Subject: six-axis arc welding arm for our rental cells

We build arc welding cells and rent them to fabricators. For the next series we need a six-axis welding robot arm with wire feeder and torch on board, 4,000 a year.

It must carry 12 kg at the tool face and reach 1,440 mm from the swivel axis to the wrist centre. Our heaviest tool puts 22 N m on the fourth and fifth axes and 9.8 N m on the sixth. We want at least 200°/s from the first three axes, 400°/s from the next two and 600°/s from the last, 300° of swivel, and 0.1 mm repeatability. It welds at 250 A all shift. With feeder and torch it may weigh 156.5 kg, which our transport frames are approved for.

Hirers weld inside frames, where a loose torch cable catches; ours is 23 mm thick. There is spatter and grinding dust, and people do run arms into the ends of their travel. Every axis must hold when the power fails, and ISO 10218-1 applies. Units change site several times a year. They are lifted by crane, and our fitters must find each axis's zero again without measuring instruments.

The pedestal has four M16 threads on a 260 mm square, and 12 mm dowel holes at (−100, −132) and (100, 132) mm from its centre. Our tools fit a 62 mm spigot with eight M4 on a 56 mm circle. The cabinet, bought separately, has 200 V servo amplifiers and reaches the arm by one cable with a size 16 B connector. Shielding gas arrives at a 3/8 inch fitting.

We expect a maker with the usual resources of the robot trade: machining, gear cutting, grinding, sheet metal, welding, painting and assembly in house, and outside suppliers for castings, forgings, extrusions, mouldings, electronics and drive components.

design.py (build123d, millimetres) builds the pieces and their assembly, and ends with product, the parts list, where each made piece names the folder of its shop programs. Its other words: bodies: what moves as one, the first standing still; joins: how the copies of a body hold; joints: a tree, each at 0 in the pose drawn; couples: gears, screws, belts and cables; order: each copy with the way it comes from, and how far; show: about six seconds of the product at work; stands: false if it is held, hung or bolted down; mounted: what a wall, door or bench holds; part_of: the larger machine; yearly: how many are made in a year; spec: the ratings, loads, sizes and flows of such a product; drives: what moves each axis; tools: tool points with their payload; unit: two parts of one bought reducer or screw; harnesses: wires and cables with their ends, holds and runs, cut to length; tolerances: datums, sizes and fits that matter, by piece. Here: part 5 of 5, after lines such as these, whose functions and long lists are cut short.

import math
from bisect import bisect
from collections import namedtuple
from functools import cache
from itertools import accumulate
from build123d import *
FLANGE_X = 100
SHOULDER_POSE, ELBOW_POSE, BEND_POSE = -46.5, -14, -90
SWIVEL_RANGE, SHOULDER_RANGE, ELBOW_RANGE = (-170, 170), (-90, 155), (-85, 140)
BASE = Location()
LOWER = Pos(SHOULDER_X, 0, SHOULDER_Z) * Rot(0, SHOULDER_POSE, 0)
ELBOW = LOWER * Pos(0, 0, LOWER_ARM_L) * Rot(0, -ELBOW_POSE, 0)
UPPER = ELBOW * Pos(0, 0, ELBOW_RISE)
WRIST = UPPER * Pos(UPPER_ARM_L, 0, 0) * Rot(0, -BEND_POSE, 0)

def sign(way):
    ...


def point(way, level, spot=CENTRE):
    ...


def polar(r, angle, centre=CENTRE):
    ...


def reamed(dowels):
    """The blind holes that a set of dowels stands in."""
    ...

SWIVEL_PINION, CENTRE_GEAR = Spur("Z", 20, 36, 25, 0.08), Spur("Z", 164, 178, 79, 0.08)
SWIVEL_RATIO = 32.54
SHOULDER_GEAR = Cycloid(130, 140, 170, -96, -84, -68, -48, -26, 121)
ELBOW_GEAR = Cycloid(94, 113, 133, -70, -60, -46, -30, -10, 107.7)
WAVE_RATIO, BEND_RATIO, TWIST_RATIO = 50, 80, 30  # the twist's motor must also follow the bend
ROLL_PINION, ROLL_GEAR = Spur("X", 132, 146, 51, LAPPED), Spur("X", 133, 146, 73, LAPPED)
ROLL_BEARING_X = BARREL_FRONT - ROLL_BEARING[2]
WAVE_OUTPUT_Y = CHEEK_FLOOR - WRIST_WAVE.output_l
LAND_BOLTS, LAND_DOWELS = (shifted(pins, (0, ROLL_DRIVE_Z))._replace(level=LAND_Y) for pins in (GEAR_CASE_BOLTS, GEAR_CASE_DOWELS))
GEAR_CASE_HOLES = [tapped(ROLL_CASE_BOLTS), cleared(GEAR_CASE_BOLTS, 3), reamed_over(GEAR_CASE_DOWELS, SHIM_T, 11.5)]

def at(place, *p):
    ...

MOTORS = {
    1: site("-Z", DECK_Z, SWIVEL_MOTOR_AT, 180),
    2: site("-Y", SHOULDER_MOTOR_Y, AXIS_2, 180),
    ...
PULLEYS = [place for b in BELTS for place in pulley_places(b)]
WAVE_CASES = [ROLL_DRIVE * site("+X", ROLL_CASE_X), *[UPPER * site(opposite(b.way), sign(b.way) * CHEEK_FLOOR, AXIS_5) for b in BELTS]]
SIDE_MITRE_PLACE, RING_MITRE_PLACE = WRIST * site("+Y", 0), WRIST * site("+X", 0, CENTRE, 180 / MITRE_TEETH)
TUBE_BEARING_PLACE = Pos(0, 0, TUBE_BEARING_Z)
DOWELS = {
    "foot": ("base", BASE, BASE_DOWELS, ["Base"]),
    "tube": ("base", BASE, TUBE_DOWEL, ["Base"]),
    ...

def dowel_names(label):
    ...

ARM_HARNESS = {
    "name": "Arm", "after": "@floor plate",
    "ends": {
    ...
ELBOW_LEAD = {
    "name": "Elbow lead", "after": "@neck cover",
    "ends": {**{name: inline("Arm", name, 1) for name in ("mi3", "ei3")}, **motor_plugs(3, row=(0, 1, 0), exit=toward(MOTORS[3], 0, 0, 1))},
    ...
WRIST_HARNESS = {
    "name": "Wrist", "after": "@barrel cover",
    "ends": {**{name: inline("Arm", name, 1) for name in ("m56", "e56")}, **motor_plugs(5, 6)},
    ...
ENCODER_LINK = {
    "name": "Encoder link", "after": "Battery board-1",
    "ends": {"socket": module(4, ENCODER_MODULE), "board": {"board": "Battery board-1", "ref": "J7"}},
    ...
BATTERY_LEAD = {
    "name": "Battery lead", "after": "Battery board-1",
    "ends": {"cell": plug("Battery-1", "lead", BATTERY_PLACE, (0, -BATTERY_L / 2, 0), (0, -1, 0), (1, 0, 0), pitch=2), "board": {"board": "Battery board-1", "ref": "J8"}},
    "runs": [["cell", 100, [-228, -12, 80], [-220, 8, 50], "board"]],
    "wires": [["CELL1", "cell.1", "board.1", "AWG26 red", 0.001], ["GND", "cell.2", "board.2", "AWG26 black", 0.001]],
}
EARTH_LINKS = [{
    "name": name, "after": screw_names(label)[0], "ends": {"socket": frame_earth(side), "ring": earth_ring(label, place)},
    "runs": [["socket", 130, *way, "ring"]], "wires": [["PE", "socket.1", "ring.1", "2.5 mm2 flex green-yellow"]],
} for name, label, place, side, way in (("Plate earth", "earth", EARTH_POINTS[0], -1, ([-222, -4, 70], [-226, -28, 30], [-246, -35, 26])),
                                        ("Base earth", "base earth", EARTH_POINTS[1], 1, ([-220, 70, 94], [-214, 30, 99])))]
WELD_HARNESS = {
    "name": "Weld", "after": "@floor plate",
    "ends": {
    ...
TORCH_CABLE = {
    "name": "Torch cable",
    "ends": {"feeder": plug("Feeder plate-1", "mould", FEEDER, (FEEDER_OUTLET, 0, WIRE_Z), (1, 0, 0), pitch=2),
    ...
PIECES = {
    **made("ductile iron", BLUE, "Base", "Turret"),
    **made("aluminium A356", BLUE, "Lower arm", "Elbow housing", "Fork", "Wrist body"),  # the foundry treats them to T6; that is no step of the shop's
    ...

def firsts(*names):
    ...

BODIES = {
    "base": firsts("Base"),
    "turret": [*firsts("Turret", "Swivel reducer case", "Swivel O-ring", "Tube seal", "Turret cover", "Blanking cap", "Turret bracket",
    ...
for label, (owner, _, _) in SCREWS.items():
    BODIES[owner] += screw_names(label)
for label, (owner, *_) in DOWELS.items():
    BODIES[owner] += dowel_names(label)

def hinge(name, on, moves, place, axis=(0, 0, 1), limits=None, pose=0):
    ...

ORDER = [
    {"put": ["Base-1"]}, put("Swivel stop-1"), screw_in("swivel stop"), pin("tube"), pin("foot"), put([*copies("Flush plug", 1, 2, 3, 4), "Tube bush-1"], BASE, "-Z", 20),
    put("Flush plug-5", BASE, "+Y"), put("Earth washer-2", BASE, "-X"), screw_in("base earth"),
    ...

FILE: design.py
HALF_SEAM = [(0, 45.2, -19.2, 0, 63.9, 0), (12.2, 47.1, -17.3, -21.5, 60.6, 36), (24.4, 53.7, -10.2, -36.2, 48.1, 72), (34.1, 68.8, 8.4, -34.8, 21.9, 108)]
SEAM = [(-a, b, c, -d, e, -f) for a, b, c, d, e, f in HALF_SEAM[:0:-1]] + HALF_SEAM


def located(holes, zone=0.02):
    """Dowel holes that are held to their places, from the face that they open in and from the first of them."""
    axes = [point(holes.way, holes.level - sign(holes.way) * holes.depth / 2, spot) for spot in holes.spots]
    return {"datums": [point(holes.way, holes.level, polar(holes.d, 0, holes.spots[0])), axes[0]],
            "features": [{"at": axis, "size": "H7", "position": zone} for axis in axes]}


def step(angles, seconds, **more):
    return {"move": dict(zip(("swivel", "shoulder", "elbow", "roll", "bend", "twist"), angles)), "seconds": seconds, **more}


product = {
    "name": "Six-axis arc welding robot arm, 12 kg, 1440 mm",
    "yearly": 4000,
    "pieces": PIECES,
    "bodies": BODIES,
    # Seals, spring pins and m6 dowels bring their own oversize, and are drawn at their nominal diameters
    # Screws go in with thread locker; motor flanges, reducer outputs, the gear case and its shim, the elbow cover and the base's two plates
    # sit on liquid gasket; neither is listed
    "joins": [[f"{a}-1", f"{b}-1", "press"] for a, b in (
        ("Gear seal", "Elbow housing"), ("Tube bearing outer ring", "Centre gear"), ("Tube seal", "Turret"), ("Roll seal", "Roll retainer"),
        ("Guard seal", "Barrel cover"), ("Flange seal", "Flange retainer"), ("Guard tube", "Roll gear"), ("Ring mitre gear", "Flange"),
        ("Wrist cap", "Wrist body"), ("Ear bearing outer ring", "Wrist body"), ("End cap", "Gear case"), ("Feeder rolls", "Feeder plate"),
        ("Tail seal", "Wrist body"), ("Spout bush", "Elbow cover"), ("Motor collar", "Roll motor stator"), ("Cable plug", "Turret"), ("Tube bush", "Base"))]
    + [["Battery-1", "Small clip-3", "clamp"], ["Tube clamp-1", "Guard tube-1", "clamp"], ["Tube bush-2", "Cable tube-1", "press"]]
    + [[dowel, other, "press"] for label, (*_, grips) in DOWELS.items() for dowel in dowel_names(label) for other in firsts(*grips)],
    "joints": [
        hinge("swivel", "base", "turret", BASE, (0, 0, 1), SWIVEL_RANGE),
        hinge("shoulder", "turret", "lower arm", LOWER, (0, 1, 0), SHOULDER_RANGE, SHOULDER_POSE),
        hinge("elbow", "lower arm", "elbow", ELBOW, (0, -1, 0), ELBOW_RANGE, ELBOW_POSE),
        hinge("roll", "elbow", "upper arm", UPPER * Pos(ROLL_BEARING_X, 0, 0), (1, 0, 0), (-150, 150)),
        hinge("bend", "upper arm", "wrist", WRIST, (0, -1, 0), (-135, 90), BEND_POSE),
        hinge("twist", "wrist", "flange", WRIST * Pos(FLANGE_X, 0, 0), (1, 0, 0), (-210, 210)),
        hinge("centre gear", "turret", "centre gear", TUBE_BEARING_PLACE),
        hinge("swivel rotor", "turret", "swivel rotor", MOTORS[1], (0, 0, -1)),
        hinge("shoulder rotor", "turret", "shoulder rotor", MOTORS[2], (0, 0, -1)),
        hinge("elbow rotor", "elbow", "elbow rotor", MOTORS[3]),
        hinge("roll pinion", "elbow", "roll pinion", WAVE_CASES[0]),
        hinge("roll rotor", "elbow", "roll rotor", MOTORS[4]),
        hinge("bend input", "upper arm", "bend input", PULLEYS[1]),
        hinge("bend rotor", "upper arm", "bend rotor", PULLEYS[0]),
        hinge("twist gear", "wrist", "twist gear", SIDE_MITRE_PLACE * Pos(0, 0, WAVE_OUTPUT_Y)),
        hinge("twist input", "upper arm", "twist input", PULLEYS[3]),
        hinge("twist rotor", "upper arm", "twist rotor", PULLEYS[2]),
    ],
    "couples": [
        {"follows": "centre gear", "drive": "swivel", "ratio": -SWIVEL_RATIO, "between": firsts("Swivel reducer input", "Swivel reducer carrier"), "unit": True},
        {"follows": "swivel rotor", "drive": "centre gear", "ratio": -CENTRE_GEAR.teeth / SWIVEL_PINION.teeth, "between": firsts("Swivel pinion", "Centre gear")},
        {"follows": "shoulder rotor", "drive": "shoulder", "ratio": SHOULDER_GEAR.ratio, "between": firsts("Shoulder reducer input", "Shoulder reducer output"), "unit": True},
        {"follows": "elbow rotor", "drive": "elbow", "ratio": -ELBOW_GEAR.ratio, "between": firsts("Elbow reducer input", "Elbow reducer output"), "unit": True},
        {"follows": "roll pinion", "drive": "roll", "ratio": -ROLL_GEAR.teeth / ROLL_PINION.teeth, "between": firsts("Roll pinion", "Roll gear")},
        {"follows": "roll rotor", "drive": "roll pinion", "ratio": -WAVE_RATIO, "between": firsts("Wave generator hub", "Strain wave output"), "unit": True},
        {"follows": "bend input", "drive": "bend", "ratio": -BEND_RATIO, "between": firsts("Bend reducer input", "Bend reducer output"), "unit": True},
        {"follows": "bend rotor", "drive": "bend input", "between": firsts("Large pulley", "Pulley"), "belt": "Bend belt-1"},
        {"follows": "twist gear", "drive": "twist", "ratio": -1, "between": firsts("Side mitre gear", "Ring mitre gear")},
        {"follows": "twist input", "drive": "twist gear", "ratio": -TWIST_RATIO, "between": firsts("Twist reducer input", "Twist reducer output"), "unit": True},
        {"follows": "twist rotor", "drive": "twist input", "between": ["Twist pulley-1", "Pulley-2"], "belt": "Twist belt-1"},
    ],
    "drives": [
        {"joint": "swivel", "by": firsts("Swivel motor stator", "Swivel motor rotor"), "rated": 250, "peak": 750, "speed": 260, "brake": True},
        {"joint": "shoulder", "by": firsts("Shoulder motor stator", "Shoulder motor rotor"), "rated": 600, "peak": 1500, "speed": 230, "brake": True},
        {"joint": "elbow", "by": firsts("Elbow motor stator", "Elbow motor rotor"), "rated": 214, "peak": 610, "speed": 260, "brake": True},
        {"joint": "roll", "by": firsts("Roll motor stator", "Roll motor rotor"), "rated": 32, "peak": 78, "speed": 470, "brake": True},
        # Through the mitre gears the bend drive bears the twist's torque too: 22 + 9.8 N m from the tool, and 1.5 from the wrist's weight.
        {"joint": "bend", "by": firsts("Bend motor stator", "Bend motor rotor"), "rated": 34, "peak": 74, "speed": 470, "brake": True},
        {"joint": "twist", "by": firsts("Wrist motor stator", "Wrist motor rotor"), "rated": 15, "peak": 27, "speed": 700, "brake": True, "with": "bend"},
    ],
    "tools": [{"on": "Flange-1", "at": at(WRIST, FLANGE_X, 0, 0), "payload_kg": 12}],
    "harnesses": [ARM_HARNESS, ELBOW_LEAD, WRIST_HARNESS, ENCODER_LINK, BATTERY_LEAD, *EARTH_LINKS, WELD_HARNESS, TORCH_CABLE],
    # The gear case's dowel holes are reamed in the set-up that cuts their seat, and their places are gauged
    "tolerances": {"Elbow housing": located(reamed(LAND_DOWELS)), "Gear case": located(GEAR_CASE_HOLES[-1])},
    "order": ORDER,
    "show": [step(SEAM[0], 1.5), *[step(angles, 0.45, steady=True) for angles in SEAM[1:]], step((50, 30, 20, -80, 90, 40), 1), step((0,) * 6, 1.2)],
    "stands": False,
    "mounted": ["Base-1"],
    "part_of": "arc welding cell",  # its pedestal takes the anchor bolts
    "spec": {"grams": 156500, "mates": [["Flange-1", "PCD 56"], ["Base-1", "holes 260"]]},
}
